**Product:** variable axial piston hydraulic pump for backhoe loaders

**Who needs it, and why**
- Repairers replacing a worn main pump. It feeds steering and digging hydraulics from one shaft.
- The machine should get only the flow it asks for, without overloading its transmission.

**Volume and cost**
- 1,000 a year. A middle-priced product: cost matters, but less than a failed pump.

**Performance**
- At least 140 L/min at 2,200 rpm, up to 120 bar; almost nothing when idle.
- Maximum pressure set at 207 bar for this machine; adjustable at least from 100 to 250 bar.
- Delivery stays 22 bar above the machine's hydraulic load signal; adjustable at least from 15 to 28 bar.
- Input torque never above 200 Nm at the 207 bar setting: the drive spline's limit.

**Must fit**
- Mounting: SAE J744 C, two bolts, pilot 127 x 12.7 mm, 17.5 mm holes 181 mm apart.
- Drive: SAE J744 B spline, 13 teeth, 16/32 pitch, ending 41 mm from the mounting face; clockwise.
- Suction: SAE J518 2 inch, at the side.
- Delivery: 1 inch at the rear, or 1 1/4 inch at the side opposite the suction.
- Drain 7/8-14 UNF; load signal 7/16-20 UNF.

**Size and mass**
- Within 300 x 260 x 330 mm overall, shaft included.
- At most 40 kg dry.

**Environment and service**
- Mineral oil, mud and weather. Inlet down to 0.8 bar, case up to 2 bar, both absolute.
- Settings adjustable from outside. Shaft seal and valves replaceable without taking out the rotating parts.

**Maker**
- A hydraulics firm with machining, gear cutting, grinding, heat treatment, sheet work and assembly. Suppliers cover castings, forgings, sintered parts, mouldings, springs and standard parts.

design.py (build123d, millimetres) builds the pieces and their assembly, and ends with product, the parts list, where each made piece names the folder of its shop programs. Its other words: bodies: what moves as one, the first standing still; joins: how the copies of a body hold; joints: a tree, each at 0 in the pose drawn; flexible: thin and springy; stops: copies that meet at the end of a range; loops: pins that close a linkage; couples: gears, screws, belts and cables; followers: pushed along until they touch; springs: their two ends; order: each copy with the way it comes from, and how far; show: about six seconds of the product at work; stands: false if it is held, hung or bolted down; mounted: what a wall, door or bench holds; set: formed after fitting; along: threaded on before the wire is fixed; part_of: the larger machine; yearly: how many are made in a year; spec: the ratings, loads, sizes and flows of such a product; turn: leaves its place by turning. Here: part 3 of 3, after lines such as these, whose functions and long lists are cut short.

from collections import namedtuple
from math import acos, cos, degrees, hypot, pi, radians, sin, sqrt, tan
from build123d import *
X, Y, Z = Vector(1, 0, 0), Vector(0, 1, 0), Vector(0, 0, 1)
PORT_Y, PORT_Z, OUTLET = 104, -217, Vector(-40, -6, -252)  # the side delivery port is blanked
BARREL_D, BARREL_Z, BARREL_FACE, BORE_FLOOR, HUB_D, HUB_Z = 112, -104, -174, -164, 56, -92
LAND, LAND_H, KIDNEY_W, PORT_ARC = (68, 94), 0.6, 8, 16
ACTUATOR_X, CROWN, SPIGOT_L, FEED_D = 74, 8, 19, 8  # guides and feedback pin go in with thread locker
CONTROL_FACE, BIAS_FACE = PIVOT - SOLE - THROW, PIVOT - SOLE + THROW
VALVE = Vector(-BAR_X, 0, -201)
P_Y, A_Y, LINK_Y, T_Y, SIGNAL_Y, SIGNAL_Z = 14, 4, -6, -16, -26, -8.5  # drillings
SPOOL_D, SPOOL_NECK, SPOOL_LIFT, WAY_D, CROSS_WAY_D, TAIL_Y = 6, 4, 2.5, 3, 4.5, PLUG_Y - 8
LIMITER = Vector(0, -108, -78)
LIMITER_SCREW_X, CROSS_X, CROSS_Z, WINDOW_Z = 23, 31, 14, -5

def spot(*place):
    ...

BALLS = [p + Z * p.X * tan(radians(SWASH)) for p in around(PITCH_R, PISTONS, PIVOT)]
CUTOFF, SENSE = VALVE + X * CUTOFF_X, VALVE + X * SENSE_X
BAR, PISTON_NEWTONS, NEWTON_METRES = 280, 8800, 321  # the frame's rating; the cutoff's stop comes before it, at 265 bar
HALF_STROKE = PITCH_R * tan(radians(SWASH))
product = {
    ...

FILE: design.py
    "spec": {  # the SAE C flange carries an SAE B shaft; the loads are those without the torque limiter
        "size": [262, 230, 300], "grams": 35000,
        "mates": [["Housing-1", "SAE C pump", spot(0, 0, 0), Z],
                  ["End cover-1", "flange port 2", spot(0, PORT_Y, PORT_Z), Y],
                  ["End cover-1", "flange port 1", spot(OUTLET), -Z],
                  ["End cover-1", "flange port 1 1/4", spot(0, -PORT_Y, PORT_Z), -Y]],
        "loads": [{"joint": "shaft", "newton_metres": NEWTON_METRES}, {"in": "Housing-1", "bar": 2},
                  *[{"in": name, "bar": BAR} for name in ("End cover-1", "Barrel-1", "Compensator body-1", "Limiter body-1", "Pilot tube-1")]],
        "work": [{"drive": "shaft", "by": "motor", "out": "piston 1", "travel": 2 * HALF_STROKE, "newtons": PISTON_NEWTONS, "rated": 1000 * NEWTON_METRES}],
        "flows": [
            {"of": "mineral oil", "bar": 1, "in": spot(0, PORT_Y - 5, PORT_Z), "out": spot(BALLS[2].X, BALLS[2].Y, BORE_FLOOR + 4), "bore": KIDNEY_W},
            {"of": "mineral oil", "bar": BAR, "in": spot(BALLS[7].X, BALLS[7].Y, BORE_FLOOR + 4), "out": spot(OUTLET + Z * 5), "bore": KIDNEY_W},
            *[{"of": "mineral oil", "bar": BAR, "in": spot(VALVE + (-4, P_Y, 0)), "out": spot(VALVE + (-4, A_Y, 0)),
               "open": {spool: SPOOL_LIFT}, "shut": {spool: 0}} for spool in ("cutoff", "sense")],
            {"of": "mineral oil", "bar": BAR, "in": spot(VALVE + (-4, A_Y, 0)), "out": spot(-ACTUATOR_X, 0, CONTROL_FACE - CROWN - 1.5)},
            {"of": "mineral oil", "bar": BAR, "in": spot(VALVE + (-4, P_Y, 0)), "out": spot(ACTUATOR_X, 0, BIAS_FACE - CROWN - 5)},
            {"of": "mineral oil", "bar": BAR, "in": spot(CUTOFF + (0, SIGNAL_Y, SIGNAL_Z)), "out": spot(LIMITER + (-12, 0, CROSS_Z))}]},
}
